Owners of above-ground and small in-ground pools clear sand and leaves off the floor with a hose vacuum, which takes them an hour a week. They need a cordless robotic pool cleaner for flat floors: drop it in, let it run, lift it out, empty it. It has to find fresh floor by itself, pass after pass.

The buyer is a pool-care brand that sells through DIY chains. The chains reopen the price every autumn and charge back every return. A dead battery or motor must therefore be replaceable at a service desk with one screwdriver, without scrapping a cover.

We are a plastics moulder with hand assembly. Our moulds carry four side slides at most, and we have no two-component press. The cleaner lives in chlorinated or salted water and dries in full sun. It charges standing on its wheels, from the brand's existing adapter.

| Need | Target or limit |
|---|---|
| Volume | 200,000 a year |
| Factory cost | €45 at most |
| Floor cleaned per charge | 80 m² |
| Running time | 90 minutes |
| Water depth | 3 m, IP68 |
| Size, for the shelf carton | 380 × 380 × 200 mm at most |
| Mass, dry | 3.5 kg at most |
| Dirt held back | sand of 0.25 mm and larger |
| Lifting by hand, full of water | 80 N |
| Draining once lifted | within 60 s |
| Opening to empty it | no tools, 40 N at most per hand |
| Driven parts behind the water outlets | out of reach of a 12 mm test finger (IEC 61032, probe B) |
| Adapter | 12.6 V, 1.8 A; angled 5.5 × 2.5 mm barrel plug, 15 mm high |

---

**What 80 m² in 90 minutes asks for**

With a suction slot 100 mm wide, one pass over 80 m² is 800 m of travel, or 8.9 m/min. The cleaner can't see where it has been, so I want nearly double: 16 m/min covers 0.1 × 16 × 90 = 144 m², or 1.8 passes.

At 16 m/min (0.27 m/s), a hull with about 0.04 m² of frontal area and a drag coefficient near 0.9 needs ½ × 1000 × 0.27² × 0.04 × 0.9 ≈ 1.3 N of push.

**Pushing a body that hardly weighs anything**

The cleaner displaces about 2.6 L, so little weight is left on its wheels under water. That decides the drive.

| Choice | Option | At the brief's limits | Result |
|---|---|---|---|
| Drive | Suction pump and two geared wheel motors | At 3.5 kg, 9 N rests on the wheels; at a friction of 0.3 they grip with 2.6 N | Works, but uses the whole mass limit, with three motors and three wet shafts |
| | One pump and a driven diverter | Two wet shafts, and a valve that must move among grit | One more thing to jam and be returned |
| | Two pumps, one blowing each way | Two wet shafts, no gears | Chosen |
| Fresh floor | Four fixed corner wheels | Runs back along its own track | Fails the need |
| | Steering motor | Another wet shaft | Too dear |
| | Preset end wheels, only the leading one touching | Passive | Chosen |
| Cells | Upright under the motors | 65 mm high, not 19: 175 + 46 = 221 mm | Over 200 mm |
| | Lying flat | 175 mm | Chosen |

The €45 favours the two-pump layout. The same water that lifts the dirt drives the cleaner, and two plain brushed motors do all the work.

**Water path and pumps**

Water rises through two 16 × 100 mm chimneys whose lips stand 11 mm above the floor. At 75 L/min they carry 1.25 L/s ÷ 3,200 mm² = 0.39 m/s, while 1 mm sand sinks at about 0.15 m/s. A sinking flap on each chimney keeps dirt in. A flat nylon mesh with 0.18 mm openings spans the whole plan round the sealed unit.

Each pump has a 41 mm screw impeller in a shroud, 0.8 mm clear at its tightest. Through a mouth of 56 × 22 mm, 1.25 L/s leaves at 1.0 m/s and pushes with 1.25 × 1.0 ≈ 1.3 N at standstill. Under way, the water taken in must first be brought up to the cleaner's own speed, so push and drag balance at about 14 m/min (0.23 m/s): 1.25 × (1.0 − 0.23) ≈ ½ × 1000 × 0.23² × 0.04 × 0.9 ≈ 1.0 N. That sweeps 0.1 × 14 × 90 = 126 m², or 1.6 passes: fewer than the 1.8 I wanted, so a pool test must show whether they cover the floor.

- **Needed:** about 0.04 N·m at 4,000 rpm, or 17 W at the shaft for 1.25 L/s × 5 kPa = 6.3 W in the water.
- **Available:** 0.045 N·m rated, 0.06 at peak, at 12 V. The pack averages 11.1 V, so the flow has to be measured over a whole charge. The drive is direct, and the shaft runs in the motor's own bushes.

The jet opens its outlet flap. The running pump's suction holds the idle one shut, so no valve drive is needed.

**Steering without a steering motor**

Two side wheels stand 262 mm apart. An end wheel sits 126 mm ahead of them and another 126 mm behind, both 0.8 mm higher. The high jet tips the cleaner onto the leading one, which then steers alone. The front wheel is set straight and the rear one at 2.5°, so tail first it runs on a radius of 126 ÷ tan 2.5° = 2.9 m. A 5 m leg turns it by 5 ÷ 2.9 = 1.7 rad, and the next straight leg crosses new floor. The owner can click either wheel by hand in 5° steps.

**One dry box for everything electrical**

Motors, battery and boards share one tub and lid, so no cable runs through water. At 3 m, 0.03 MPa presses on the 108 × 120 mm floor, 3 mm thick: 0.35 × 0.03 × 108² ÷ 3² ≈ 14 MPa at its edges; PC-ABS yields at about 50 MPa. The peak at the socket's hole, beside the worst edge, and creep still have to be worked out. A 2.5 mm cord in a 2 mm groove is squeezed by 20% under twelve screws. Each shaft passes two lip seals.

The 12.6 V adapter fits three lithium-ion cells in series; two in parallel give 44.4 Wh. At 26 W that lasts 1.7 h. The charge socket's face is 17.2 mm above the floor, so the 15 mm plug fits under the standing cleaner.

A 4 mm steel plate of 0.29 kg lies over the battery. Without it the cleaner would barely sink, if at all.

Motor and battery leads are 22 AWG. Loops in the motor leads let the lid be lifted before anything is unplugged. Only the two pump plugs match, and the pumps are wired alike.

**Lifting, draining, opening**

The 80 N acts on the grip at x = 142, and the handle's feet pivot at their front edge, x = 9. The moment is 80 × 133 = 10,600 N·mm. It loads the outer two of the four screws (levers 30 and 42 mm) with about 85 N each; threads 10 mm deep hold several hundred.

80 N means about 5 L of water inside. Hung by its grip, the cleaner tips nose down, and this water swings out a soft flap at the nose. The tail has one too.

Each latch is a tab of the shell, 1.8 mm thick at its root, that catches two barbs 1.7 mm deep. I estimate 27 N to free it.

**Materials at 200,000 a year**

| Pieces | Material | Process | What it asks of the shape |
|---|---|---|---|
| Upper shell, chassis | ASA, for sun | Injection moulding | 3 mm walls; the latch notches use all four slides |
| Canopy, cap, outlet flaps | ASA | Injection moulding | Flap seats open upward, so no slides |
| Duct | ABS, shaded by the cap | Injection moulding | Upright walls with draft |
| Handle, tub, axles | PC-ABS, for load | Injection moulding | Cored sections |
| Lid, light window, button ring | PC, lets light through | Injection moulding | Wider pilots, since tight screws crack it |
| Wheels, forks, inlet flaps | Acetal, slides wet | Injection moulding | Snaps in the parting |
| Impellers, deflectors | PP-GF30 | Injection moulding | Parting climbs the blades |
| Drain flaps, brushes, seal retainers | TPE | Injection moulding | Separate push-in pieces: no two-component press |
| Filter | PP on nylon fabric | Overmoulding on a die-cut mesh | Mesh clamped in every window |
| Button, lid seal, charge plug | Silicone | Compression moulding | Flash kept off sealing faces |
| Motor plate, ballast | DC01, zinc plated | Stamping | Flat blanks |
| Battery pad | Foam | Die cutting | Flat blank |

Motors, battery, shaft seals, socket, plugs and screws are bought. Main board and light board are FR4.

**Assembly and the service desk**

Flaps, brushes and wheels go into the chassis, then the filter is laid in. Motors, seals and light board go into the lid; battery, ballast and main board into the tub. The closed unit is leak-tested before any cover goes on, then gets its impellers. Canopy, duct, flaps and cap form a turret that is screwed to the shell. The handle follows, and the sealed unit is screwed up from below. The top then snaps onto the chassis.

To change a battery: two latches, four unit screws, twelve lid screws, four board screws. All these screws take one driver.

**Check against the brief**

| Target | Verdict |
|---|---|
| 80 m² per charge | To be tested; 126 m² swept if the flow stays at 75 L/min, overlap unknown |
| 90 minutes | Met: 44.4 ÷ 26 = 1.7 h when new; a pack at 88% only just reaches it, and its maker has to say after how many charges that is |
| 3 m, IP68 | To be tested on every unit |
| Size | Met: about 341 × 337 × 175 mm, against 380 × 380 × 200 |
| Mass | Met: 3.0 kg, against 3.5 |
| 0.25 mm sand | Missed in part: the mesh holds it, with 0.18 mm openings; suction may lift the rim by an estimated 0.12 mm, which is too narrow for this sand. Two 3 mm air notches lie below the mesh, in the top edge of the chassis's well, since above it they would let unfiltered water past. The well is open to the pool below, so a little sand stirred up as high as the notches can slip out through them once the pumps stop or the cleaner is lifted. The 3 mm vent over each end wheel rises in a collar 6 mm high, since settled sand would fall back through a bare hole; grains that sink straight into the collar's mouth still do. Tests with a wet mesh must show that air still leaves as the cleaner sinks, and how much sand washes out on lifting. To close these paths, each collar needs a roof over its mouth and each notch a baffle; neither is in the model yet |
| 80 N lift | Met at the handle's screws; the arch, and the latches that carry the chassis and its water, are to be tested |
| Drains in 60 s | To be tested: 0.3 L/s at first, falling, so about 35 s |
| Opening, 40 N | To be tested; estimate 27 N |
| Test finger | Met: gaps between the outlet bars are about 9 mm at most, against 12 |
| Adapter | Met, with about 2 mm under the plug |
| One screwdriver | Met for the battery and for a motor; screws and latches alone hold the covers, so none is scrapped. A hexagon nut on the impeller would need a spanner, so it is a locking cap nut with a cross recess for the same driver. Over the shaft's end it needs 1.5 mm for the thread to run out, 1.2 mm of metal and 1.8 mm of recess: 4.5 mm, which ends 0.5 mm below the deflector's rim. It costs more than a hexagon nut |
| €45 | Not costed, which must be done before release; served by passive wheels, brushed motors, plain bores and snap fits |
| Full sun | Not shown: the handle's PC-ABS, the window's PC, the drain flaps' TPE and the wheels' and forks' acetal need UV-stable grades, and the battery's heat while drying has to be measured |
| 200,000 a year | Not shown: mould cavities and assembly time are to be worked out |

Trade-offs and open points:

- The motor has only 11% of its rated torque in hand, before the friction of two lip seals. If they use it up, a stronger motor is needed.
- Wheels run in plain bores that sand can enter; their wear has to be measured, and the bores shielded if it is too fast.
- A wheel set to 20° runs a circle of 0.35 m radius, so the controller also ends a leg by time.
- Acetal has to be tested in heavily chlorinated water.

design.py (build123d, millimetres) builds the pieces and their assembly, and ends with product, the parts list, where each made piece names the folder of its shop programs. Its other words: bodies: what moves as one, the first standing still; joins: how the copies of a body hold; joints: a tree, each at 0 in the pose drawn; stops: copies that meet at the end of a range; followers: pushed along until they touch; rolls: how it runs on the floor; cables: drawn only; order: each copy with the way it comes from, and how far; show: about six seconds of the product at work; along: threaded on before the wire is fixed; limbs: a latch, tab or flap that bends as part of its piece; yearly: how many are made in a year; spec: the ratings, loads, sizes and flows of such a product; drives: what moves each axis. Part 1 of 3:

FILE: design.py
"""Cordless jet-driven pool floor cleaner. x runs from nose to tail, z is up, the pool floor is z = 0."""

import math
from functools import cache

from build123d import *


WALL = 3  # shell, chassis
THIN = 2.5  # canopy, cap, duct
DRAFT, RIB_DRAFT = 1.0, 0.6
PLAY = 0.3  # between mouldings
COVE, THIN_COVE, RIB_COVE = 1.5, 1.2, 0.6  # radii of inside corners: between thick walls, between thin ones, and at the roots of ribs

# Pan-head screws for plastics, 2.9 mm, their bosses, and the wells that their heads lie in
SCREW_D, PILOT_D, CLEAR_D, BOSS_D, WELL_D, WELL_WALL, WELL_ROOF = 2.9, 2.3, 3.3, 6.2, 7.4, 2.4, 3
PILOT_DEPTH = 11  # under a 13 mm screw
PLATE_PILOT_D, LIGHT_PILOT_D = 2.5, 1.9  # wider in the lid, whose polycarbonate cracks round a tight screw

# Plan at the seam: guide points of the front quarter, from the nose round to the side
PLAN = [(170.5, 0), (170, 24), (163, 48), (143, 75), (118, 109), (93, 139), (68, 158.5), (53, 167.3), (42, 167.3), (0, 167.3)]
TUCK = (0, 0, 2, 4, 5, 4, 1, 0, 0, 0)  # the rear quarter is leaner by this, in x and y, at each guide point
SEAM_LOW, SEAM_RISE, SEAM_SPAN = 68, 19, 160  # the seam is an arc that rises from nose and tail to the sides
RIM_DRAFT, RIM_R, RIM_FACES = 1.5, 3, 3
LIP_H, LIP_T = 3, 1.5  # the chassis's lip inside the shell

# Upper shell, by station: x, height on the centre line, then (y, z) of trough, ridge, flank and rim
SHELL_ROWS = [
    (-178, 72, 14, 72, 30, 70, 46, 67, 64, 62),
    (-156, 89, 20, 88, 40, 85, 58, 80, 78, 73),
    (-132, 105, 34, 103, 58, 98, 77, 90, 98, 80),
    (-110, 108, 58, 114, 80, 110, 101, 100, 122, 87),
    (-86, 108, 70, 118, 102, 123, 124, 108, 145, 92),
    (-64, 108, 73, 120, 111, 132, 136, 113, 160, 94),
    (-42, 108, 75, 122, 112, 139, 139, 120, 164, 104),
    (-18, 108, 77, 124, 107, 147, 138, 124, 167, 106),
    (7, 108, 78, 125, 97, 155, 135, 125, 167, 107),
    (24, 108, 73, 124, 97, 145, 134, 122, 166, 106),
    (42, 108, 66, 121, 97, 129, 134, 113, 164, 104),
    (62, 108, 55, 115, 84, 121, 125, 107, 159, 93),
    (84, 108, 44, 109, 64, 121, 108, 104, 144, 90),
    (110, 104, 37, 104, 50, 114, 85, 99, 118, 85),
    (140, 94, 33, 93, 43, 100, 66, 87, 90, 77),
    (160, 85, 30, 84, 40, 87, 56, 78, 76, 70),
    (178, 72, 27, 71, 37, 71, 50, 66, 66, 60),
]
SHELL_EASE = (12, 4, 20, 20)  # over what length trough, ridge, flank and rim are rounded
SEAT_DEPTH = 3  # the canopy sits this deep in the shell
GILL = [(-53, 123, 3), (-47, 153, 3), (-39, 151, 1), (-44, 118, 1)]  # the foremost of three
GILL_PITCH, GILL_H = (12.5, -1.5), 1.2
POCKET = [(58, 112, 8), (80, 127, 14), (128, 76, 10), (112, 60, 8), (78, 80, 14)]  # on each rear shoulder
POCKET_RIM, POCKET_STEP, POCKET_DEPTH = 5, 0.8, 7
SKIRT_X, SKIRT_DROP = 67, 2  # the rim hangs lower beside each latch
LATCH_W, LATCH_LOW, LATCH_ROOT, LATCH_SLIT, LATCH_R = 79, 73, 98, 1.4, 7
LATCH_FACE, LATCH_FLARE = 166.5, 4  # y at its root, from where its frame stands out
SLIT_FLARE = 3  # the outer flank of each slit leans
SLIT_END, SLIT_R = LATCH_ROOT + LATCH_SLIT / 2, 0.6  # each slit ends round
LATCH_T = 1.8  # at its root: about 27 N free it
LATCH_RUN_OUT, LATCH_COVE = (96, 99), 5  # between these heights its back runs out into the wall, over this radius
LATCH_PANEL, LATCH_PANEL_LOW, LATCH_PANEL_DEPTH = 62, 81, 0.65
NOTCH_X, NOTCH_Z, NOTCH_LAND, NOTCH_FLOOR = 23, 76.5, 1.2, 166.75  # inside each latch, from both of its edges
BARB_X, BARB_TIP, BARB_PLAY = (24, 36), 166.65, 0.35  # the chassis's barbs that lie 1.7 mm deep in these notches
BARB_RAMP, BARB_HOOK = 30, 8  # the ramp spreads the latch, and the hook draws it in under load
KEEPER_X, KEEPER_Y, KEEPER_Z = 45, 161.5, (84, 91.5)  # beside each latch a slotted rib holds the chassis's lip out against the shell
HATCH = (-55, 58, -57, 57, 14)  # the pumps rise through the shell here, and a driver reaches the cap's screws
RIDGE_VENT, RIDGE_VENT_Z, RIDGE_VENT_FLARE, VENT_D = ((1, 98), (6.7, 94.5)), 147, 3, 3  # air leaves each ridge beside the fin, and each end wheel's pocket
CANOPY_SCREWS = [(-93, 50, 117), (80, 27, 113)]  # x, y and height of the joint, on both sides
HANDLE_SCREWS = [(39, 92, 139), (51, 108, 126)]
HANDLE_SEAT, HANDLE_SEAT_Z = [(-4.2, 79, 0), (25.7, 127, 0), (58, 122, 0), (58, 79, 0)], 138  # the ridge is notched for the handle's root
FILTER_POSTS = (0.05, 0.17, 0.29, 0.5, 0.71, 0.83, 0.95)  # ribs that hold the filter's rim down, by their share of each side
POST_T, POST_IN, POST_OUT = 1.3, 6, 2.8  # and how far they reach to each side of the filter's seat

# Canopy: guide points of one half at its foot and at its crown, and of the seat that it stands in
CANOPY_LOW, CANOPY_HIGH = 96, 168
CANOPY_FOOT = [(-140, 0), (-139, 24), (-132, 53), (-116, 76), (-103, 85), (-98, 86), (-70, 86), (-10, 84), (15, 80), (55, 65), (104, 53), (124, 48), (125, 0)]
CANOPY_CROWN = [(-66, 0), (-66, 20), (-62, 40), (-50, 56), (-27, 62), (-17, 62), (-12, 62), (-4, 61), (14, 56), (44, 45), (78, 42), (96, 38), (97, 0)]
CANOPY_SEAT = [(-129, 0), (-129, 24), (-120, 51), (-104, 70), (-89, 77), (-77, 78), (-55, 78), (-10, 77), (15, 73), (55, 61), (96, 53), (111, 48), (112, 0)]
CROWN_LAND, CROWN_LAND_Z = [(-62, 42.3, 0), (-62, 44, 0), (-53, 54, 20), (-38, 60, 0), (-38, 42.3, 0)], 159  # blunts the crown's inner edge under the cap
FOOT_LAND = [(-118, 52.6, 0), (-103, 66.3, 30), (-91, 75, 0), (-118, 75, 0)]  # blunts its foot at the front corners, down in the seat
CANOPY_BACK = [(82, 152), (114, 102)]  # its rear face: x, z
SCOOP_HALF, SCOOP_FLARE, SCOOP_R, SCOOP_COVE = 34.5, 5, 18, 2  # half width at z = 100, flare of the sides, radii at the nose and under the ledge
FRONT_SCOOP = [(-121, 110), (-91, 118), (-90, 127), (-58, 127)]  # floor and ledge: x, z
REAR_SCOOP = [(140, 108), (90, 112), (89, 127), (64, 127)]

# Cap, by station: x, height on the centre line, then (y, z) of crown, shoulder, crease and cheek
CAP_ROWS = [
    (-80, 160, 20, 160, 36, 158, 48, 152, 58, 141),
    (-60, 166, 26, 166, 47, 164, 59, 159, 69, 143),
    (-42, 169, 30, 168, 54, 166, 66, 160, 75, 140),
    (-20, 171, 32, 170, 55, 166, 69, 158, 78, 135),
    (0, 172, 32, 171, 55, 165, 73, 152, 79, 132),
    (17, 172, 30, 171, 51, 165, 67, 154, 75, 132),
    (42, 171, 24, 170, 43, 165, 56, 157, 65, 132),
    (64, 169, 20, 168, 37, 164, 48, 157, 58, 132),
    (68, 167, 19, 166, 37, 162, 48, 155, 57, 131),
    (86, 153, 16, 153, 35, 151, 46, 146, 55, 126),
]
CAP_EASE = (10, 8, 2, 6)
CAP_PLAN = [(-73, 0, 0), (-72, 38, 40), (-50, 67, 34), (-20, 67, 2), (-11, 86, 0), (82, 86, 0), (82, 0, 0)]
CAP_HEM = [(-90, 131), (10, 131), (62, 136), (90, 143)]  # lower edge of the cheeks: x, z
VISOR = [(-90, 0, 0), (-90, 90, 0), (26, 90, 0), (16, 54, 10), (-18, 49, 18), (-21, 0, 0)]  # the raised front of the cap
VISOR_H = 1.5
VISOR_LAND = (-56, -20, 58, 157.8)  # from x to x, beyond y, at z: its side edges end in a flat
VENT = (-24, -22.5, -4, 4, 0.6)  # lets the air out as the cleaner sinks
BUTTON_X, BUTTON_D, BUTTON_TOP, BEZEL_D = 17, 16.5, 174, 20
BUTTON_PLAY = 0.6  # in the cap's bezel, so that the cap never pushes on its seal
BUTTON_FLANGE_D, BUTTON_FLANGE_T, BUTTON_SQUEEZE, BUTTON_STEM_D, BUTTON_CROWN = 19.4, 1.6, 0.4, 5, 3
SWITCH_H, SWITCH_GAP = 5, 1  # 3 m of water push a button of 50 Shore A in by 0.5 mm
COLLAR_D, COLLAR_H, LAND_D, LAND_H = 13.9, 4, 20, 0.8  # on the lid: the button's collar, and the land that it seals on
RING_D, RING_BORE, RING_T = 22.4, 17, 1.6  # welded to the lid round that land, it squeezes the button's flange by a quarter
WINDOW = [(33, -10.5, 8), (68, -10.5, 4), (68, 10.5, 4), (33, 10.5, 8)]
WINDOW_H, WINDOW_LAP, WINDOW_TAIL = 1.6, 1.5, 6  # its tail runs on down the cap's rear facet
LENS_X, LENS_D, LENS_DEPTH = 41, 7, 0.4

# Handle, by station from root to grip: front edge (x, y, z), rear edge (x, y, z), depth of the front and rear walls
HANDLE_ROWS = [
    (9, 96, 155, 37, 141, 119, 20, 11),
    (29, 86, 157, 55, 128, 124, 14, 10),
    (50, 75, 161, 75, 113, 133, 10, 10),
    (72, 64, 165, 97, 95, 145, 7, 10),
    (93, 54, 169, 120, 76, 157, 6, 10),
    (110, 45, 172, 141, 59, 166, 6, 10),
    (122, 33, 173, 152, 42, 170, 6, 9),
    (128, 16, 173, 155, 21, 171, 6, 9),
    (129, 0, 173, 156, 0, 171, 6, 9),
]
HANDLE_WALL, HANDLE_CROWN = 3, 3
GATE_FLAT = 0.25  # a flat on the grip's rear edge
FIN = [(-1, 100, 0), (-1, 154, 0), (13, 162, 12), (36, 163, 9), (49, 146, 25), (55, 112, 0), (55, 100, 0)]  # along the handle's root, z
FIN_T = 4.4
FIN_GUSSETS, FIN_GUSSET_L, FIN_GUSSET_H, FIN_GUSSET_T = [(10, 151), (22, 144), (34, 135)], 12, 9, 1.8  # behind each fin: place along it, and z of the foot

# Chassis: how far the upper band lies inside the plan, and guide points of the hull's front quarter, at each height
BAND = [(10, 19), (46, 2), (95, 0)]
FLOOR_Z = 18
HULL = [
    (FLOOR_Z, [(128, 0), (128, 15), (122, 34), (108, 57), (91, 80), (73, 100), (53, 116), (30, 120), (0, 121)]),
    (25, [(141, 0), (140, 18), (134, 39), (118, 63), (99, 87), (79, 108), (57, 124), (32, 128), (0, 129)]),
    (44, [(170, 0), (169, 24), (159, 47), (137, 73), (112, 101), (87, 125), (62, 141), (36, 145), (0, 146)]),
    (75, [(202, 0), (200, 28), (188, 56), (162, 87), (131, 119), (100, 146), (69, 163), (40, 167), (0, 169)]),
    (100, [(222, 0), (220, 32), (206, 62), (177, 96), (143, 131), (108, 160), (73, 178), (43, 182), (0, 184)]),
]
CHIN_HALF, CHIN_Z = 31, 24
DRAIN_FACE, DRAIN_W, DRAIN_LOW, DRAIN_T = 166.8, 25, 47, 2.2  # the flaps at nose and tail
DRAIN_NICK, DRAIN_NICK_Z = (10, 1.5, 0.4), 51.5
DRAIN_PORT, DRAIN_SILL, DRAIN_NECK, DRAIN_STEP, DRAIN_FLARE = 20, 49, 23, 64, 3  # the notch behind each
DRAIN_WEB, DRAIN_WEB_Z = 0.8, 60.5  # each flap hangs on a thin web from here up to its neck
GRIP_Y, GRIP_R, GRIP_WALL = 154, 4, 2.4  # the recess under each latch
GRIP_HALF, GRIP_TOP = 20, 83  # its middle rises behind the latch, for the fingertips
INLET_X, INLET_L, INLET_W, INLET_LOW, INLET_TOP, INLET_WALL = 80, 16, 100, 11, 38, 2  # suction chimneys
INLET_HINGE, INLET_SWING, INLET_LUG_Y, INLET_PIN_D = (66.5, 40), 70, 56.5, 3.5
FLAP_SCREWS, FLAP_SCREW_Z, FLAP_WASHER = [(70.8, 60)], 42, (3.2, 9, 0.8)  # their washers keep the inlet flaps' stubs down
POCKET_VENT_Y, VENT_WALL = 23, 1.5  # each of these vents rises in a collar as high as the fork's socket, which keeps settled sand out
FILTER_Z, FILTER_INSET, FILTER_H, MESH_T = 66, 20, 5, 0.3
FILTER_SKIRT, FILTER_BAND, FILTER_BAND_T, SPOKE_T, SPOKE_H = 3, 7.5, 2, 2.4, 10
BRUSH_AT, BRUSH_TURN, BRUSH_L, BRUSH_PEGS, BRUSH_TUFTS = (62, -84), 46, 62, 44, 11
BRUSH_GAP = 1.2  # under the tufts, so that they only skim the floor when the cleaner rocks onto an end wheel

# Wheels and forks
WHEEL_D, WHEEL_W, AXLE_D, AXLE_HEAD_D, AXLE_TIP_D = 46, 20, 8, 12.5, 6.4
SIDE_WHEEL_Y = 131
FORK_W, FORK_T, FORK_GAP, FORK_LOW, FORK_TOP, FORK_RIB_X = 26, 3, 21, 12, 51, 8
# The end wheels stand higher than the side wheels, so the jet rocks the cleaner onto the leading one, which steers alone.
# Each is turned by hand and clicks into place. The front one runs straight, the rear one on an arc of 2.9 m radius
END_WHEEL_X, END_POCKET_D, END_LIFT, STEER, CLICK, REAR_SET = 126, 57, 0.8, 20, 5, 2.5
LEAF_R, LEAF_W, LEAF_T, TOOTH_L, TOOTH_H, TOOTH_TIP, TOOTH_FLANK = 27, 8, 1.2, 3.5, 0.8, 0.4, 35  # the fork's click spring
STEM_D, STEM_PLAY, SOCKET_TOP, BARB = 12, 0.1, 60, 0.7
STOP_L, STOP_T, STOP_H = 8, 2.2, 2.5
PRONG_SPAN, PRONG_W, PRONG_T = 20, 12, 1.6

# Outlet flaps: hinge x and z, lean when shut, swing, and how far the jet holds the rear one open
FRONT_HINGE, REAR_HINGE = (-66, 158), (76, 148)
FLAP_LEAN, FLAP_SWING, REAR_OPEN = 40, 60, 32
SADDLE_FLARE = 3  # of the slots that their bars lie in
FLAP_TOP_W, FLAP_LOW_W, FLAP_L, FLAP_BAR_D, FLAP_BAR_L, FLAP_FACE, KNUCKLE_Y = 76, 63, 33, 4, 84, 1.2, 21

# Pumps and duct. At 4,000 rpm and 0.04 N m an impeller moves 75 L/min against 5 kPa. Through a mouth of 56 x 22 mm
# that gives 1.3 N of thrust, which is the hull's drag at about 16 m/min.
PUMP_X, PUMP_Y = -15, 30
IMPELLER_D, IMPELLER_LOW, IMPELLER_RING_H, DEFLECTOR_D, DEFLECTOR_TOP = 41, 134, 10, 35, 162  # as high as the cap lets them stand
BLADES, BLADE_SPAN, BLADE_LEAD, BLADE_T, HUB_D, HUB_WALL, DEFLECTOR_LOW = 4, 75, 34, 1.6, 19, 1.7, 148
DUCT_Z, VOLUTE_D, MOUTH_HALF, TIP_GAP = 127, 57.6, 28, 0.8
SILL_X = FRONT_HINGE[0] - 16  # the front channel ends in a low wall, which its flap shuts on
DUCT_SCREWS = [(-72, 16), (72, 14)]
CAP_SCREWS = [(-46.5, 45, 152), (23, 45.5, 150)]
WINGS, WING_T = [(-56.6, 42.5), (62.6, 41.5)], 2.2  # x and reach in y: they shut the scoops beside each mouth
GUARDS, GUARD_L, GUARD_T, GUARD_BARS = (-58, 65), 6, 2, 5  # bars across each channel keep fingers out

# Sealed unit
TUB = (-58, 58, -64, 64, 20)
MESH_OPENING = tuple(size + math.copysign(1.5, size) for size in TUB)
TUB_LOW, TUB_TOP, UNIT_WALL, FLANGE_W, FLANGE_T = 20, 88, 3, 11.5, 4
LID_TOP = TUB_TOP + UNIT_WALL
CORD_D, GROOVE_W, GROOVE_H, GROOVE_OUT = 2.5, 3.2, 2, 0.5  # the lid's seal, squeezed by 20%
LID_SCREWS = [(65, 17), (57, 63), (21, 71)]  # in each quarter
UNIT_SCREWS, UNIT_CLEAR_D = [(65, 38)], 3.8  # the unit floats on these until the shrouds have centred it
TOWER = (5.7, 52.5, -11.3, 11.3, 11.2)  # carries the button and the lights
TOWER_TOP, TOWER_WALL = 164, 2.4
MOTOR_Z, MOTOR_D, MOTOR_L, MOTOR_BOSS_D, MOTOR_BOSS_H, MOTOR_SCREWS, MOTOR_TABS, MOTOR_TAB_L = 112, 35.8, 50, 13, 4.5, 25, 24, 6  # size 545 motor face
MOTOR_SCREW_SPOTS = [(PUMP_X + s * MOTOR_SCREWS / 2, y) for y in (-PUMP_Y, PUMP_Y) for s in (-1, 1)]
# Both motors are screwed to a steel plate, and that to blind bosses, so that no screw passes through the lid
PLATE, PLATE_T, PLATE_SCREWS = (-17.5, 17.5, -46, 46, 15), 2, (-10, 10)
PLATE_TOP = MOTOR_Z + PLATE_T
MOTOR_TOWER = (PUMP_X - 22, PUMP_X + 22, -52, 52, 21.9)
GUSSET_T, GUSSET_H, GUSSET_X, GUSSET_LAP = 2, 24, 32, 4  # they carry both towers out over the tub's wall
VANES, VANE_T, VANE_R, VANE_TOP = 4, 1.8, 21.5, 132  # under each impeller: they centre its shroud on the shaft
# The shaft is turned down for the impeller, which lies on a steel washer on that shoulder
SHAFT_D, SHAFT_TIP_D, SHAFT_FLAT, HUB_WASHER = 3.175, 2.5, 2.1, (2.7, 6, 0.5)
SHAFT_SHOULDER, FLAT_Z, THREAD_Z, NUT_SEAT, SHAFT_END = 139.5, 141, 150.5, 152, 157
HUB_SEAT, KEY_Z = SHAFT_SHOULDER + HUB_WASHER[2], FLAT_Z + 0.5
HUB_NUT = (5.5, 9, 6, 1.8)  # diameter, height, and depths of its blind bore and of its cross recess
SEAL_D, SEAL_W, SEAL_GRIP, SEAL_Z, RETAINER_Z = 9, 3, 0.25, 128.5, 137
SOCKET_FLANGE_D, GASKET_T, GASKET_SQUEEZE = 16, 1, 0.2
STACK_X = 14  # battery, ballast and board lie aft against the motors' weight, so that it sinks level
BATTERY_X, BATTERY = STACK_X - 8, (68, 111, 19)  # six 18650 cells side by side
PAD_T, PAD_SQUEEZE, BALLAST_T, SPACER_L = 3, 1, 4, 4
PAD, BALLAST, BALLAST_HOLE_D = (-29, 29, -43, 43, 4), (-52.5, 36.5, -53, 53, 9), 4.2
STACK_HOLES = [(x, y) for x in (-46, 30) for y in (-35, 35)]
STACK_SCREWS = [(STACK_X + x, y) for x, y in STACK_HOLES]
BOARD, BOARD_T = (-51, 35, -44, 44, 4), 1.6
LIGHT_BOARD, LIGHT_Z, LIGHT_SCREWS = (11, 49, -6.5, 6.5, 5), 152, (26, 44)
SOCKET_X, PROBE_X, PROBE_Y = -41, -45, 37  # with room for a 14 mm socket wrench on the socket's nut
TETHER_Y, TETHER_D, TETHER_H, STRAP_W, STRAP_T = 24, 5.8, 2.4, 4, 1.2  # the charge plug's strap, and the stud that its eye turns on
CRADLE_RIBS = [(-1, -33, -13), (-1, 13, 33), (1, -15, 15)]  # before or behind the battery, from y to y: clear of that wrench and of its leads
WASHER_T, TAG_T, TAG_L, TAG_TURN = 1, 0.3, 12, 110
BALLAST_Z = TUB_LOW + UNIT_WALL + BATTERY[2] + PAD_T - PAD_SQUEEZE
BOARD_Z = BALLAST_Z + BALLAST_T + SPACER_L
# JST plugs: pitch, depth, height when plugged, and length beyond each end pin
VH, XH, PH, SH = (3.96, 8.5, 16.5, 1.95), (2.5, 5.75, 9.8, 2.5), (2, 4.5, 8, 1.95), (1, 2.9, 6.3, 1)
# On the main board: x, y of the middle, pins in a row along y, and series. Only the two pumps, which are wired alike, have the same plug
PLUGS = {"J1": (29, -23, 3, VH), "J2": (14, -30, 2, XH), "J3": (14, 30, 2, XH), "J4": (29, -4.75, 3, XH), "J5": (29, 22, 2, PH), "J6": (16, 0, 6, XH)}
LIGHT_PLUG_X = 35


# Forms that the pieces are built from


def mitres(points, closed=True):
    """For each corner, the step that moves both of its sides 1 mm to their left."""
    steps, n = [], len(points)
    for k, p in enumerate(points):
        pairs = [(points[k - 1], p)] * (closed or k > 0) + [(p, points[(k + 1) % n])] * (closed or k < n - 1)
        left = [Vector(a[1] - b[1], b[0] - a[0]).normalized() for a, b in pairs]
        steps.append((left[0] + left[-1]) / (1 + left[0].dot(left[-1])))
    return steps


def anticlockwise(points):
    return points if sum(a[0] * b[1] - b[0] * a[1] for a, b in zip(points, points[1:] + points[:1])) > 0 else points[::-1]


def both_sides(half):
    """A whole outline from its half at +y."""
    return half + [(p[0], -p[1], *p[2:]) for p in half[::-1] if p[1]]


def all_round(quarter):
    """A whole plan from its front quarter."""
    return both_sides([(x - t, y - t) for (x, y), t in zip(quarter, TUCK)] + [(-x, y) for x, y in quarter[-2::-1]])


def paired(spots):
    return [(p[0], side * p[1], *p[2:]) for p in spots for side in (-1, 1)]


def quartered(spots):
    return paired([(way * x, y) for x, y in spots for way in (-1, 1)])


def flipped(points, sx=1, sy=1):
    return [(sx * p[0], sy * p[1], *p[2:]) for p in points]


def oblong(x0, x1, y0, y1, r=0):
    return [(x0, y0, r), (x1, y0, r), (x1, y1, r), (x0, y1, r)]


def outline(corners, z=0.0, inset=0.0):
    """A closed wire of lines and arcs from corners (x, y, radius), moved inward by inset."""
    corners = anticlockwise(list(corners))
    spots = [Vector(c[0], c[1], z) + step * inset for c, step in zip(corners, mitres(corners))]
    bends = []
    for k, p in enumerate(spots):
        a, b = (spots[k - 1] - p).normalized(), (spots[(k + 1) % len(spots)] - p).normalized()
        half = math.radians(a.get_angle(b)) / 2
        if corners[k][2]:
            r = max(corners[k][2] - math.copysign(1, b.cross(a).Z) * inset, 0.3)
            bends.append([p + a * r / math.tan(half), p + (a + b).normalized() * (r / math.sin(half) - r), p + b * r / math.tan(half)])
        else:
            bends.append([p])
    edges = []
    for bend, following in zip(bends, bends[1:] + bends[:1]):
        edges += [Edge.make_three_point_arc(*bend)] if len(bend) > 1 else []
        edges.append(Edge.make_line(bend[-1], following[0]))
    return Wire(edges)


def prism(corners, z0, z1, draft=DRAFT, inset=0.0):
    """The outline at z0, carried to z1, where it is smaller by its draft."""
    ends = [outline(corners, z0, inset), outline(corners, z1, inset + abs(z1 - z0) * math.tan(math.radians(draft)))]
    return Solid.make_loft(ends, ruled=True) if draft else Solid.extrude(Face(ends[0]), (0, 0, z1 - z0))


def post(x, y, d, z0, z1, draft=DRAFT):
    """A round boss or core pin of diameter d at z0, narrowing toward z1."""
    base, high = Plane((x, y, z0), z_dir=(0, 0, z1 - z0)), abs(z1 - z0)
    return Solid.make_cone(d / 2, d / 2 - high * math.tan(math.radians(draft)), high, base) if draft else Solid.make_cylinder(d / 2, high, base)


def block(x0, x1, y0, y1, z0, z1):
    return Solid.make_box(abs(x1 - x0), abs(y1 - y0), abs(z1 - z0), Plane((min(x0, x1), min(y0, y1), min(z0, z1))))


def across(corners, y0, y1, draft=0.0, inset=0.0):
    """A side profile (x, z, radius) carried from y0 to y1."""
    return prism([(*c, 0)[:3] for c in corners], -y0, -y1, draft, inset).transform_shape(Plane.XZ.reverse_transform)


def lengthwise(corners, x0, x1, draft=0.0):
    """A front profile (y, z, radius) carried from x0 to x1."""
    return prism([(*c, 0)[:3] for c in corners], x0, x1, draft).transform_shape(Plane.YZ.reverse_transform)


def rod(x, z, d, y0, y1):
    return Solid.make_cylinder(d / 2, abs(y1 - y0), Plane((x, min(y0, y1), z), z_dir=(0, 1, 0)))


def turned(profile):
    """A solid of revolution about z from its half section (r, z)."""
    return Solid.revolve(Face(Wire.make_polygon([(r, 0, z) for r, z in profile])), 360, Axis.Z)


def screw_well(x, y, z, low, depth):
    """A hollow tower up to z that a screw's head lies in, or its room at a depth."""
    share = min(depth / WELL_ROOF, 1)
    return post(x, y, WELL_D + 2 * WELL_WALL * (1 - share), z - WELL_ROOF * share, low, -DRAFT)


def pilot(x, y, z0, z1, d=PILOT_D):
    """A cored hole of mean diameter d, entered at z0, with its lead-in: as a rule, for a screw that cuts its own thread."""
    way, taper = math.copysign(1, z1 - z0), abs(z1 - z0) / 2 * math.tan(math.radians(RIB_DRAFT))
    mouth = d / 2 + taper
    return turned([(0, z0 - way), (mouth + 0.4, z0 - way), (mouth + 0.4, z0), (mouth, z0 + way * 0.4), (d / 2 - taper, z1), (0, z1)]).moved(Location((x, y, 0)))


def strip(a, b, width, r=0):
    """The corners of a straight rib from a to b."""
    side = Vector(a[1] - b[1], b[0] - a[0]).normalized() * width / 2
    return [(p[0] + s * side.X, p[1] + s * side.Y, r) for p, s in ((a, -1), (b, -1), (b, 1), (a, 1))]


def web(profile, start, way, thick, draft=RIB_DRAFT):
    """An upright rib that runs that way from a spot (x, y), with a profile (distance, z); thick at its lowest edge."""
    start, way = Vector(*start), Vector(*way).normalized()
    plane, (spans, heights) = Plane(start, x_dir=way, z_dir=way.cross(Vector(0, 0, 1))), zip(*profile)
    ends = [tuple(start + way * span) for span in (min(spans) - 2, max(spans) + 2)]
    side = prism([(*c, 0) for c in profile], -thick - 2, thick + 2, 0).transform_shape(plane.reverse_transform)
    return side & prism(strip(*ends, thick), min(heights) - 0.1, max(heights) + 0.1, draft)


def slope(angle):
    return math.tan(math.radians(angle))


def spline(guide):
    return Edge.make_bspline(guide, [0] * 3 + list(range(len(guide) - 2)) + [len(guide) - 3] * 3, 3)


def ring(guide, z, inset=0.0):
    """A smooth closed curve along its guide points; inset is one size, or one for each point."""
    insets = inset if isinstance(inset, list) else [inset] * len(guide)
    turn = 1 if anticlockwise(guide) is guide else -1
    points = [Vector(*p, z) + step * turn * d for p, step, d in zip(guide, mitres(guide), insets)]
    middle, halves = len(points) // 2, []
    for run in (points[-1:] + points[: middle + 2], points[middle - 1 :] + points[:2]):
        ends = [[(a + b * 4 + c) / 6, (b * 2 + c) / 3] for a, b, c in (run[:3], run[:-4:-1])]
        halves.append(spline(ends[0] + run[2:-2] + ends[1][::-1]))
    return Wire(halves)


def sleeve(guide, z0, z1, draft=DRAFT, inset=0.0, faces=1):
    """As prism, for a smooth outline, with so many faces on each side."""
    ends = [ring(guide, z0, inset), ring(guide, z1, inset + abs(z1 - z0) * math.tan(math.radians(draft)))]
    if faces > 1:
        ends = [Wire([edge.trim(k / faces, (k + 1) / faces) for edge in end.edges() for k in range(faces)]) for end in ends]
    return Solid.make_loft(ends, ruled=True)


def bowl(levels, depth=0.0):
    """A solid through smooth outlines (z, guide points), or its room at a depth under its sides."""
    wires = []
    for k, (z, guide) in enumerate(levels):
        (z0, low), (z1, high) = levels[max(k - 1, 0)], levels[min(k + 1, len(levels) - 1)]
        flare = [(Vector(*b) - Vector(*a)).dot(step.normalized()) / (z1 - z0) for a, b, step in zip(low, high, mitres(guide))]
        wires.append(ring(guide, z, [depth * math.hypot(1, f) for f in flare]))
    return Solid.make_loft(wires, ruled=True)


def station(rows, x):
    """The row at x, on curves through the given rows that never overshoot them."""
    k = min(max(sum(r[0] <= x for r in rows) - 1, 0), len(rows) - 2)
    rate = lambda i: [(b - a) / (rows[i + 1][0] - rows[i][0]) for a, b in zip(rows[i], rows[i + 1])]
    lean = lambda i: [2 * p * q / (p + q) if p * q > 0 else 0 for p, q in zip(rate(max(i - 1, 0)), rate(min(i, len(rows) - 2)))]
    h = rows[k + 1][0] - rows[k][0]
    t = (x - rows[k][0]) / h
    return [(1 + 2 * t) * (1 - t) ** 2 * a + t * (1 - t) ** 2 * h * p + t * t * (3 - 2 * t) * b + t * t * (t - 1) * h * q for a, b, p, q in zip(rows[k], rows[k + 1], lean(k), lean(k + 1))]


def eased(corners, lengths):
    """A smooth curve along an open polygon, rounded over the given length at each inner corner."""
    points = [corners[0]]
    for before, p, after, length in zip(corners, corners[1:], corners[2:], lengths):
        points += [p + (before - p) * (length / math.hypot(3 * length, (before - p).length)), p, p + (after - p) * (length / math.hypot(3 * length, (after - p).length))]
    return spline(points + corners[-1:])


def mound(rows, ease, depth, step, blend, base):
    """The solid under the skin that the rows give, or under a skin at a depth below it."""

    def corners(x):
        row = [sum(column) / 5 for column in zip(*(station(rows, x + k * blend / 2) for k in range(-2, 3)))]
        half = [(row[k], row[k + 1]) for k in range(2, len(row), 2)]
        run = (Vector(*half[-1]) - Vector(*half[-2])).normalized() * 16
        half.append((half[-1][0] + run.X, half[-1][1] + run.Y))
        return [(y, z) for y, z in half[::-1]] + [(0, row[1])] + [(-y, z) for y, z in half]

    wires, count = [], round((rows[-1][0] - rows[0][0]) / step)
    for k in range(count + 1):
        x = rows[0][0] + k * (rows[-1][0] - rows[0][0]) / count
        here, points = corners(x), []
        for p, q, down in zip(here, corners(x + 1), mitres(here, closed=False)):
            sink = down * depth * math.hypot(1, (Vector(*q) - Vector(*p)).dot(down.normalized()))
            points.append(Vector(x, p[0] + sink.X, p[1] + sink.Y))
        feet = [Vector(x, p.Y, base) for p in (points[-1], points[0])]
        wires.append(Wire([eased(points, [*ease[::-1], 30, *ease]), Edge.make_line(points[-1], feet[0]), Edge.make_line(*feet), Edge.make_line(feet[1], points[0])]))
    return Solid.make_loft(wires)


@cache
def under_seam(lift=0.0):
    radius = (SEAM_SPAN**2 + SEAM_RISE**2) / (2 * SEAM_RISE)
    return block(-260, 260, -260, 260, -40, 150) - Solid.make_cylinder(radius, 600, Plane((-300, 0, SEAM_LOW + lift + radius), z_dir=(1, 0, 0)))


@cache
def deck(depth=0.0):
    """All that lies under the upper shell's skin, or under a skin at that depth."""
    return mound(SHELL_ROWS, SHELL_EASE, depth, 8, 8, 30)


@cache
def dome(depth=0.0):
    """The same for the cap."""
    return mound(CAP_ROWS, CAP_EASE, depth, 3, 1.5, 95)


def lifted(shape, z):
    return shape.translate((0, 0, z), transform=True)


def sharp_edges(part, hollow=True, least=40):
    """The edges along which two faces meet in a sharp inside corner; of a room that is cut out, those that leave such a corner."""
    first, corners = {}, ShapeList()
    for face in part.faces():
        for edge in face.edges():
            normal, other = face.normal_at(edge @ 0.5), first.get(edge)
            if other is not None and normal.get_angle(other) > least and (normal.cross(edge % 0.5).dot(other) > 0) == hollow:
                corners.append(edge)
            first[edge] = normal
    return corners


def between(low, high):
    """Picks the edges whose middle lies between two heights."""
    return lambda edge: low - 0.01 < (edge @ 0.5).Z < high + 0.01


def within(x, y):
    """Picks the edges whose middle lies no further than this from the middle of the plan."""
    return lambda edge: abs((edge @ 0.5).X) < x and abs((edge @ 0.5).Y) < y


def upright(edge):
    return abs((edge % 0.5).Z) > 0.9


def rounded(solid, end, r):
    """With the edge of its lowest (0) or highest (-1) face rounded."""
    return solid.fillet(r, solid.faces().sort_by(Axis.Z)[end].edges())


def flap_place(hinge, angle=0.0):
    """An outlet flap hangs from its hinge, its outer face away from the middle, opened by an angle."""
    return Location((hinge[0], 0, hinge[1])) * Rotation(0, 0, math.copysign(90, hinge[0])) * Rotation(90 - FLAP_LEAN - angle, 0, 0)


def brush_place(turn):
    return Rotation(0, 0, turn) * Location((*BRUSH_AT, FLOOR_Z), (0, 0, BRUSH_TURN))


# The upper shell


def rim(inset=0.0):
    """All that lies within the shell's rim, or further in."""
    return sleeve(all_round(PLAN), 50, 170, RIM_DRAFT, inset - 0.5, RIM_FACES)


@cache
def seam(lift=0.0):
    """All that lies under the seam, with its step beside each latch."""
    return under_seam(lift) - (block(lift - SKIRT_X, SKIRT_X - lift, -270, 270, 0, 160) - under_seam(lift - SKIRT_DROP))


@cache
def hem(grow=0.0):
    """All that lies under the shell's lower edge, round the latches and in their slits."""
    half, tab, flare = LATCH_W / 2, LATCH_W / 2 + LATCH_SLIT, (SLIT_END - 70) * slope(SLIT_FLARE)
    with BuildPart() as below:
        add(seam(grow))
        for side in (1, -1):
            add(across([(-tab - flare, 70), (tab + flare, 70), (tab, SLIT_END), (-tab, SLIT_END)], side * 160, side * 258, 0, -grow))
            add(across([(0.6 - half, LATCH_LOW, LATCH_R), (half - 0.6, LATCH_LOW, LATCH_R), (half, LATCH_ROOT + 2), (-half, LATCH_ROOT + 2)], side * 155, side * 265, 0, grow), mode=Mode.SUBTRACT)
        fillet(below.edges().filter_by(Axis.Y).filter_by(between(SLIT_END, SLIT_END + grow)), SLIT_R + grow)
    return below.part


def handle_seat(side, depth=0.0, draft=DRAFT):
    return prism(flipped(HANDLE_SEAT, 1, side), HANDLE_SEAT_Z - depth, 170, -draft, -depth)


@cache
def shell_body(depth=0.0):
    """The upper shell as a full solid, or its room at a depth."""
    with BuildPart() as body:
        add(deck(depth))
        add(rim(depth), mode=Mode.INTERSECT)
        if depth:
            fillet(body.faces().sort_by(Axis.Z)[-1].edges(), COVE)
        floor = lifted(deck(depth), -POCKET_DEPTH)
        add([prism(flipped(POCKET, 1, side), 80, 140, -2, POCKET_RIM + 1 - depth) - floor for side in (1, -1)], mode=Mode.SUBTRACT)
        fillet(sharp_edges(body.part, not depth, 30).filter_by(between(SEAM_LOW, 140)), COVE)  # the pockets' inside corners: their floors, and their roots under the skin
        add(sleeve(both_sides(CANOPY_SEAT), 90, 170, -DRAFT, -depth) - lifted(deck(depth), -SEAT_DEPTH), mode=Mode.SUBTRACT)
        add([handle_seat(side, depth) for side in (1, -1)], mode=Mode.SUBTRACT)
        add([screw_well(x, y, z, 95, depth) for x, y, z in paired(CANOPY_SCREWS + HANDLE_SCREWS)])
    return body.part


def barb_section(tip, z, land, deep):
    """A barb's hook, land and ramp (y, z), as far as a depth behind its tip."""
    return [(tip - deep, z + deep * slope(BARB_HOOK)), (tip, z), (tip, z + land), (tip - deep, z + land + deep / slope(BARB_RAMP))]


def notch(way, side, end):
    """The room of a latch's notch, out to x = end, with draft for the slide that forms it."""
    return lengthwise(flipped(barb_section(NOTCH_FLOOR, NOTCH_Z, NOTCH_LAND, 2.5), side), way * NOTCH_X, way * end, -RIB_DRAFT)


def latch_frame(side):
    low, top = LATCH_LOW - 1, LATCH_ROOT + 0.5
    section = [(LATCH_FACE - 1, low), (LATCH_FACE + (LATCH_ROOT - low) * slope(LATCH_FLARE), low), (LATCH_FACE - 0.5 * slope(LATCH_FLARE), top), (LATCH_FACE - 1, top)]
    return lengthwise(flipped(section, side), -(LATCH_W + LATCH_SLIT) / 2, (LATCH_W + LATCH_SLIT) / 2)


def latch_back(side):
    """The room behind a latch, which thins the wall to a spring."""
    low, top = LATCH_RUN_OUT
    foot, knee = (LATCH_FACE - LATCH_T + (LATCH_ROOT + 2 - z) * slope(RIB_DRAFT) for z in (60, low))
    section = [(158, 60), (foot, 60), (knee, low, LATCH_COVE), (knee - WALL / 2, top), (158, top)]
    return lengthwise(flipped(section, side), -LATCH_W / 2 - 0.9, LATCH_W / 2 + 0.9)


def filter_posts():
    """The ribs that stand on the filter's rim; the four beside the latches reach on over the chassis's lip."""
    foot, (low, top), seat = FILTER_Z + FILTER_H, KEEPER_Z, PLAN[-1][1] - FILTER_INSET
    blade = [(POST_OUT + 1, 135), (-POST_IN - 1, 135), (-POST_IN, foot), (POST_OUT, foot)]
    spots = [(edge @ share, (edge % share).rotate(Axis.Z, -90)) for edge in ring(all_round(PLAN), 0, FILTER_INSET).edges() for share in FILTER_POSTS]
    jaw, wall = KEEPER_Y - seat, FILTER_INSET - WALL / 2
    keeper = [(wall, 135), *blade[1:], (POST_OUT + 0.3, low), (jaw - 1.5, low), (jaw, low + 2.5), (jaw + 0.1, top), (wall, top)]
    return [web(blade, at, out, POST_T, -RIB_DRAFT) for at, out in spots] + [web(keeper, (x, y), (0, y), POST_T, -RIB_DRAFT) for x, y in quartered([(KEEPER_X, seat)])]


def ridge_vent(side, grow=0.0, low=130):
    return prism(flipped(strip(*RIDGE_VENT, VENT_D), 1, side), RIDGE_VENT_Z + grow, low, -RIDGE_VENT_FLARE, -grow)


def make_shell():
    with BuildPart() as room:
        add(shell_body(WALL))
        add([latch_back(1), latch_back(-1)])
        add([post(x, y, BOSS_D, LID_TOP, 118, -RIB_DRAFT) for x, y in quartered(UNIT_SCREWS)], mode=Mode.SUBTRACT)
        add(filter_posts(), mode=Mode.SUBTRACT)
    with BuildPart() as shell:
        add(shell_body())
        add([latch_frame(1), latch_frame(-1)])
        gills = [[(x + k * GILL_PITCH[0], side * (y + k * GILL_PITCH[1]), r) for x, y, r in GILL] for k in range(3) for side in (1, -1)]
        add(Compound([prism(gill, 105, 145, 0) for gill in gills]) & lifted(deck(), GILL_H))
        add(Compound([prism(flipped(POCKET, 1, side), 80, 140, 0) for side in (1, -1)]) - lifted(deck(), -POCKET_STEP), mode=Mode.SUBTRACT)
        add(room.part, mode=Mode.SUBTRACT)
        ribs = [prism([(x, y, 0) for x, y in all_round(PLAN)], 60, 110, 0, 12), block(-KEEPER_X - 2, KEEPER_X + 2, -KEEPER_Y - 0.8, KEEPER_Y + 0.8, 61, 110)]  # hang lower than the hem
        notches = [notch(way, side, LATCH_W / 2 + 1) for way, side in quartered([(1, 1)])]
        holes = [post(x, y, CLEAR_D, z - WELL_ROOF - 1, z + 1, 0) for x, y, z in paired(CANOPY_SCREWS + HANDLE_SCREWS)] + [pilot(x, y, LID_TOP, LID_TOP + 13) for x, y in quartered(UNIT_SCREWS)]
        add([hem() - ribs, prism(oblong(*HATCH), 95, 125, 0), ridge_vent(1), ridge_vent(-1), *notches, *holes], mode=Mode.SUBTRACT)
        skin = max(shell.faces(), key=lambda face: face.bounding_box(optimal=False).diagonal)
        fillet(skin.outer_wire().edges(), RIM_R)
        panel = [(0.5 - LATCH_PANEL / 2, LATCH_PANEL_LOW, 3), (LATCH_PANEL / 2 - 0.5, LATCH_PANEL_LOW, 3), (LATCH_PANEL / 2, 112), (-LATCH_PANEL / 2, 112)]
        add([across(panel, side * 160, side * 175) - sleeve(all_round(PLAN), 75, 120, RIB_DRAFT, LATCH_PANEL_DEPTH + 0.25) for side in (1, -1)], mode=Mode.SUBTRACT)
    return shell.part


# Canopy, cap and duct


@cache
def cap_body(depth=0.0):
    """All that lies under the cap's skin, or under a skin at that depth."""
    return dome(depth) + (lifted(dome(depth), VISOR_H) & prism(both_sides(VISOR), 120, 180, 0, depth))


def scoop(floor, depth, beyond, lean=0.0):
    """An outlet's recess in the canopy, grown by a depth; it runs on inward by beyond, to an end that may lean."""
    way = math.copysign(1, floor[0][0])
    nose, end = floor[0][0] + way * depth, floor[-1][0] - way * beyond
    plan = [(nose, -SCOOP_HALF - depth, SCOOP_R + depth), (nose, SCOOP_HALF + depth, SCOOP_R + depth), (end - way * 20, SCOOP_HALF + depth, 0), (end - way * 20, -SCOOP_HALF - depth, 0)]
    (x0, z0), foot, edge = floor[0], *((x - way * depth, z - depth) for x, z in floor[1:3])
    lip = (2 * x0 - foot[0], 2 * (z0 - depth) - foot[1])
    profile = [lip, (*foot, SCOOP_COVE + depth), (*edge, THIN_COVE + THIN - depth), (end, edge[1]), (end - way * (175 - edge[1]) * slope(lean), 175), (lip[0], 175)]
    recess = prism(plan, 100, 180, -SCOOP_FLARE) & across(profile, -60, 60)
    return recess.fillet(THIN_COVE + depth, sharp_edges(recess, False).filter_by(between(0, floor[-1][1])).filter_by(lambda e: way * ((e @ 0.5).X - end) > 1))


@cache
def canopy_body(depth=0.0, beyond=4.0, lean=0.0):
    """The canopy as a full solid, or its room at a depth."""
    with BuildPart() as body:
        add(bowl([(CANOPY_LOW, both_sides(CANOPY_FOOT)), (CANOPY_HIGH, both_sides(CANOPY_CROWN))], depth))
        (x0, z0), (x1, z1) = CANOPY_BACK
        add(across([(2 * x0 - x1, 2 * z0 - z1), (2 * x1 - x0, 2 * z1 - z0), (200, 2 * z1 - z0), (200, 2 * z0 - z1)], -90, 90, 0, -depth), mode=Mode.SUBTRACT)
        add([scoop(floor, depth, beyond, lean) for floor in (FRONT_SCOOP, REAR_SCOOP)], mode=Mode.SUBTRACT)
    return body.part


@cache
def over_canopy(grow=0.0):
    """What the cap and its cheeks take off the canopy's crown, which meets them all round: the pumps suck from under it."""
    plan = [(x + 3.5 * (x > 0), y, r) for x, y, r in CAP_PLAN]
    return prism(both_sides(plan), 135, 180, 0, -PLAY) - cap_body(THIN + 0.1 + grow)


def saddle(hinge, grow=0.0):
    """A slot that an outlet flap's bar drops into; its sides and ends open upward."""
    (x, z), half, end, flare = hinge, FLAP_BAR_D / 2 + PLAY / 2 + grow, FLAP_BAR_L / 2 + PLAY + grow, 16 * slope(SADDLE_FLARE)
    slot = across([(x - half, z - half, half - 0.1), (x + half, z - half, half - 0.1), (x + half + flare, z + 14), (x - half - flare, z + 14)], -end - 2, end + 2)
    return slot & prism(oblong(x - 9, x + 9, -end, end), z - half - 0.1, z + 15, -SADDLE_FLARE)


def make_canopy():
    with BuildPart() as room:
        add(canopy_body(THIN, -PLAY, RIB_DRAFT))
        fillet(sharp_edges(room.part, False).filter_by(between(CANOPY_LOW + 1, CANOPY_HIGH - 10)), THIN_COVE)
        add([post(x, y, BOSS_D, z, z + 24, -RIB_DRAFT) & block(-200, 200, -90, 90, 90, 140 if x < 0 else DUCT_Z - 1) for x, y, z in paired(CANOPY_SCREWS)], mode=Mode.SUBTRACT)
        add([post(x, y, BOSS_D, DUCT_Z - PILOT_DEPTH - 2, DUCT_Z - 1, -RIB_DRAFT) for x, y in paired(DUCT_SCREWS)], mode=Mode.SUBTRACT)
    with BuildPart() as canopy:
        add(canopy_body())
        add(sleeve(both_sides(CANOPY_SEAT), 90, 170, RIB_DRAFT, -0.05), mode=Mode.INTERSECT)
        add(room.part + block(-150, 150, -100, 100, 90, CANOPY_LOW + 1), mode=Mode.SUBTRACT)
        add(over_canopy(), mode=Mode.SUBTRACT)
        add([prism(flipped(CROWN_LAND, 1, side), CROWN_LAND_Z, CANOPY_HIGH) for side in (1, -1)], mode=Mode.SUBTRACT)
        add([prism(flipped(FOOT_LAND, 1, side), 104, 118, -DRAFT) for side in (1, -1)], mode=Mode.SUBTRACT)
        add(lifted(deck(), 0.1 - SEAT_DEPTH), mode=Mode.SUBTRACT)
        add([saddle(FRONT_HINGE), saddle(REAR_HINGE)], mode=Mode.SUBTRACT)
        add([pilot(x, y, z, z + PILOT_DEPTH) for x, y, z in paired(CANOPY_SCREWS)], mode=Mode.SUBTRACT)
        add([pilot(x, y, DUCT_Z, DUCT_Z - PILOT_DEPTH - 0.5) for x, y in paired(DUCT_SCREWS)], mode=Mode.SUBTRACT)
    return canopy.part

def flap_fittings(hinge):
    """What the cap has over an outlet flap: two keepers on its bar, a curtain behind it, and its stop."""
    (x, z), way, top = hinge, math.copysign(1, hinge[0]), 172
    keepers = [prism(oblong(x - 3, x + 3, y - 0.9, y + 0.9), z + 0.6, top, -RIB_DRAFT) - rod(x, z, FLAP_BAR_D + PLAY, -30, 30) for y in (-KNUCKLE_Y, KNUCKLE_Y)]
    curtain = prism(oblong(x - way * 2.5, x - way * 3.9, 1 - MOUTH_HALF, MOUTH_HALF - 1), z + 0.2, top, -RIB_DRAFT)
    stop = prism(oblong(x + way * 3, x + way * 5.5, -4, 4), z, top, -RIB_DRAFT) - block(-20, 20, -20, 5, -8, FLAP_FACE).moved(flap_place(hinge, FLAP_SWING))
    return [*keepers, curtain, stop]


def make_cap():
    with BuildPart() as room:
        add(cap_body(THIN))
        add([post(x, y, BOSS_D, z, 172, -RIB_DRAFT) for x, y, z in paired(CAP_SCREWS)], mode=Mode.SUBTRACT)
        add(flap_fittings(FRONT_HINGE) + flap_fittings(REAR_HINGE), mode=Mode.SUBTRACT)
    with BuildPart() as cap:
        add(cap_body())
        add(post(BUTTON_X, 0, BEZEL_D, 170, BUTTON_TOP - 1.5, 5))
        add(room.part + block(-100, 100, -120, 120, 90, 100), mode=Mode.SUBTRACT)
        corners = [block(side * MOUTH_HALF, side * (FLAP_TOP_W / 2 + 0.5), -12, -3, -3, FLAP_FACE + 0.2) for side in (1, -1)]
        add([corner.moved(flap_place(REAR_HINGE, FLAP_SWING)) for corner in corners], mode=Mode.SUBTRACT)  # so that the flap reaches its stop
        add(prism(both_sides(CAP_PLAN), 120, 180, 0), mode=Mode.INTERSECT)
        add(across([*CAP_HEM, (90, 90), (-90, 90)], -100, 100), mode=Mode.SUBTRACT)
        x0, x1, y, z = VISOR_LAND
        add([prism(oblong(x0, x1, side * y, side * 90), z, 140, -DRAFT) for side in (1, -1)], mode=Mode.SUBTRACT)
        add([post(BUTTON_X, 0, BUTTON_D + 2 * BUTTON_PLAY, 168, 176, -RIB_DRAFT), prism(WINDOW, 176, 160, RIB_DRAFT, WINDOW_LAP), prism(oblong(*VENT), 165, 176, 0)], mode=Mode.SUBTRACT)
        add([pilot(x, y, z, z + PILOT_DEPTH + 1) for x, y, z in paired(CAP_SCREWS)], mode=Mode.SUBTRACT)
    return cap.part


def make_window():
    with BuildPart() as window:
        add(prism([(x + WINDOW_TAIL * (x > LENS_X), y, r) for x, y, r in WINDOW], 156, 176, 0) - lifted(dome(), 0.05))
        add(prism(WINDOW, 176, TOWER_TOP + PLAY, RIB_DRAFT, WINDOW_LAP + PLAY / 2) - rounded(prism(WINDOW, 160, 176, DRAFT, WINDOW_LAP + 1.4) & lifted(dome(), -0.1), -1, RIB_COVE))
        add(lifted(dome(), WINDOW_H), mode=Mode.INTERSECT)
        add(post(LENS_X, 0, LENS_D, 168, 176, 0) - lifted(dome(), WINDOW_H - LENS_DEPTH), mode=Mode.SUBTRACT)
    return window.part


def make_button():
    r, seat, crown = BUTTON_D / 2, TOWER_TOP + LAND_H, BUTTON_TOP - BUTTON_CROWN
    tip, flange = LIGHT_Z + BOARD_T + SWITCH_H + SWITCH_GAP, seat + BUTTON_FLANGE_T
    with BuildPart() as button:
        add(turned([(0, tip), (BUTTON_STEM_D / 2, tip), (BUTTON_STEM_D / 2 + 0.3, crown), (r - 1.6, crown), (r - 1.4, seat), (BUTTON_FLANGE_D / 2, seat), (BUTTON_FLANGE_D / 2, flange), (r, flange), (r - 0.1, BUTTON_TOP), (0, BUTTON_TOP)]))
        fillet(button.edges().group_by(Axis.Z)[-1], 0.8)
    return button.part


def make_button_ring():
    """As welded, with its foot on z = 0; the ridge under the foot has melted away."""
    roof = LAND_H + BUTTON_FLANGE_T - BUTTON_SQUEEZE
    with BuildPart() as clamp:
        add(post(0, 0, RING_D, 0, roof + RING_T, RIB_DRAFT))
        chamfer(clamp.edges().group_by(Axis.Z)[-1], 0.5)
        add([post(0, 0, LAND_D + 0.2, 0, roof, RIB_DRAFT), post(0, 0, RING_BORE, 0, roof + RING_T, 0)], mode=Mode.SUBTRACT)
    return clamp.part


def make_outlet_flap():
    back, top, low = -FLAP_BAR_D / 2, FLAP_TOP_W / 2, FLAP_LOW_W / 2
    dish = [(1.5 - top, 2, 0), (4 - low, 4 - FLAP_L, 6), (low - 4, 4 - FLAP_L, 6), (top - 1.5, 2, 0)]
    ramp = [(-FLAP_L, back + 1.6), (-6, FLAP_FACE), (-6, FLAP_FACE + 1), (-FLAP_L, FLAP_FACE + 1)]  # the dish runs out toward the hinge
    with BuildPart() as flap:
        add(prism([(-top, 0, 0), (-low, -FLAP_L, 7), (low, -FLAP_L, 7), (top, 0, 0)], back + 0.1, FLAP_FACE, 2))
        add(prism(dish, FLAP_FACE + 0.1, back + 1.5, 50) & lengthwise(ramp, -top, top), mode=Mode.SUBTRACT)
        add([block(y - 1.4, y + 1.4, -5.5, 1, -3, 3) for y in (-KNUCKLE_Y, KNUCKLE_Y)], mode=Mode.SUBTRACT)
        Cylinder(FLAP_BAR_D / 2 - 0.1, FLAP_BAR_L, rotation=(0, 90, 0))
    return flap.part


def duct_channel(way):
    """The plan of the channel to the front or the rear mouth."""
    if way < 0:
        return oblong(SILL_X, PUMP_X, -MOUTH_HALF, MOUTH_HALF)
    return both_sides([(PUMP_X, 39, 0), (46, 39, 20), (62, MOUTH_HALF, 20), (104, MOUTH_HALF, 0)])


def waterway(way, floor, top):
    """A pump's volute and its channel, which curves round the other volute. The pump at -y blows forward, the other aft."""
    with BuildPart() as room:
        with BuildSketch(Plane.XY.offset(floor)) as plan:
            add(Face(outline(duct_channel(way))))
            with Locations((PUMP_X, -way * PUMP_Y)):
                Circle(2 * PUMP_Y - VOLUTE_D / 2, mode=Mode.SUBTRACT)
            with Locations((PUMP_X, way * PUMP_Y)):
                Circle(VOLUTE_D / 2)
            fillet([v for v in plan.vertices() if v.X < PUMP_X + VOLUTE_D / 2 + THIN and abs(v.Y) > MOUTH_HALF - 1], COVE)
        extrude(amount=top - floor, taper=-RIB_DRAFT)
        fillet(room.faces().sort_by(Axis.Z)[0].edges(), THIN_COVE)
    return room.part


def make_duct():
    floor, top = DUCT_Z + THIN, 173
    with BuildPart() as duct:
        add([post(PUMP_X, y, VOLUTE_D + 2 * THIN, DUCT_Z, top, RIB_DRAFT) for y in (-PUMP_Y, PUMP_Y)])
        add([prism(duct_channel(way), DUCT_Z, top, RIB_DRAFT, -THIN) for way in (-1, 1)])
        add([screw_well(x, y, z, DUCT_Z, 0) for x, y, z in paired(CAP_SCREWS)])
        add([prism(oblong(x - WING_T / 2, x + WING_T / 2, -y, y), DUCT_Z, top, RIB_DRAFT) for x, y in WINGS])
        fillet(sharp_edges(duct.part).filter_by(upright), THIN_COVE)
        add([waterway(way, floor, top + 1) for way in (-1, 1)], mode=Mode.SUBTRACT)
        add([post(PUMP_X, y, IMPELLER_D + 2 * TIP_GAP + 4, DUCT_Z, IMPELLER_LOW + IMPELLER_RING_H - 1) for y in (-PUMP_Y, PUMP_Y)])  # the shrouds
        fillet(sharp_edges(duct.part).filter_by(between(floor, floor)), THIN_COVE)
        bars = [MOUTH_HALF * (2 * k / (GUARD_BARS + 1) - 1) for k in range(1, GUARD_BARS + 1)]
        add([prism(oblong(x - GUARD_L / 2, x + GUARD_L / 2, y - GUARD_T / 2, y + GUARD_T / 2, 0.8), floor - 1, top, RIB_DRAFT) for x in GUARDS for y in bars])
        fillet(sharp_edges(duct.part).filter_by(between(floor, floor)), RIB_COVE)
        add([block(-45, 45, -50, 40, 0.1 - FLAP_BAR_D / 2 - 0.03, 40).moved(flap_place(hinge)) for hinge in (FRONT_HINGE, REAR_HINGE)], mode=Mode.SUBTRACT)
        add([block(x - 3, x + 3, -40, 40, z + 1.5, top + 1) for x, z in (FRONT_HINGE, REAR_HINGE)], mode=Mode.SUBTRACT)
        add(block(-78, 84, -70, 70, 140, top + 2) - cap_body(THIN + 0.15), mode=Mode.SUBTRACT)
        for x, y, z in paired(CAP_SCREWS):
            add([screw_well(x, y, z, DUCT_Z - 1, WELL_ROOF), post(x, y, CLEAR_D, z - WELL_ROOF - 1, z + 1, 0)], mode=Mode.SUBTRACT)
        for y in (-PUMP_Y, PUMP_Y):
            add(post(PUMP_X, y, IMPELLER_D + 2 * TIP_GAP, IMPELLER_LOW + IMPELLER_RING_H, DUCT_Z - 1, -DRAFT), mode=Mode.SUBTRACT)
            add(post(PUMP_X, y, IMPELLER_D + 2 * TIP_GAP + 2, DUCT_Z, DUCT_Z + 1, 45), mode=Mode.SUBTRACT)  # leads the lid's vanes in
        add(prism(oblong(*TOWER), DUCT_Z - 1, floor + 2, 0, -1.1), mode=Mode.SUBTRACT)
        add([post(x, y, CLEAR_D, DUCT_Z - 1, floor + 1, 0) for x, y in paired(DUCT_SCREWS)], mode=Mode.SUBTRACT)
    return duct.part


# The handle


def handle_skins(depth=0.0, drop=0.0):
    """At each station from one root over the grip to the other: its plane, and the corners of the skin at a depth."""
    rows = HANDLE_ROWS + [(r[0], -r[1], r[2], r[3], -r[4], *r[5:]) for r in HANDLE_ROWS[-2::-1]]
    for fx, fy, fz, rx, ry, rz, front, rear in rows:
        way = Vector(rx - fx, ry - fy)
        wide = way.length
        skin = [(wide + 0.1 * drop, rz - rear - drop), (wide - 0.1 * rear, rz), (wide / 2, (fz + rz) / 2 + HANDLE_CROWN), (0.1 * front, fz), (-0.1 * drop, fz - front - drop)]
        yield Plane((fx, fy, 0), x_dir=way, z_dir=way.cross(Vector(0, 0, 1))), [Vector(*p) + step * depth for p, step in zip(skin, mitres(skin, closed=False))]


def handle_body(depth=0.0, drop=0.0):
    """The handle's arch as a full solid, or its room at a depth, reaching lower by drop."""
    wires = []
    for plane, skin in handle_skins(depth, drop):
        points = [plane.from_local_coords(p) for p in skin]
        wires.append(Wire([eased(points, (3, 14, 3)), Edge.make_line(points[-1], points[0])]))
    return Solid.make_loft(wires)


def root_wall(side, thick, z, draft):
    fx, fy, _, rx, ry = HANDLE_ROWS[0][:5]
    return prism(strip((2 * fx - rx, side * (2 * fy - ry)), (2 * rx - fx, side * (2 * ry - fy)), thick), z, 170, draft)


@cache
def under_handle(lift, draft=DRAFT):
    """The shell as the handle's roots stand on it."""
    return lifted(deck(), lift) - [lifted(handle_seat(side, 0, draft), lift) for side in (1, -1)]


def fin(side):
    fx, fy, _, rx, ry = HANDLE_ROWS[0][:5]
    way = Vector(rx - fx, side * (ry - fy))
    plane = Plane((fx, side * fy, 0), x_dir=way, z_dir=way.cross(Vector(0, 0, 1)))
    return prism(FIN, -4, 4, 0).transform_shape(plane.reverse_transform) & root_wall(side, FIN_T, 105, DRAFT)


def fin_gussets(side):
    fx, fy, _, rx, ry = HANDLE_ROWS[0][:5]
    way, face = Vector(rx - fx, ry - fy).normalized(), FIN_T / 2 - 1
    profile = lambda z: [(face, z - 1.5), (face + FIN_GUSSET_L + 2, z - 0.5), (face + 1.5, z + FIN_GUSSET_H - 1), (face, z + FIN_GUSSET_H - 1)]
    return [web(profile(z), (fx + way.X * u, side * (fy + way.Y * u)), (way.Y, -side * way.X), FIN_GUSSET_T, DRAFT) for u, z in FIN_GUSSETS]
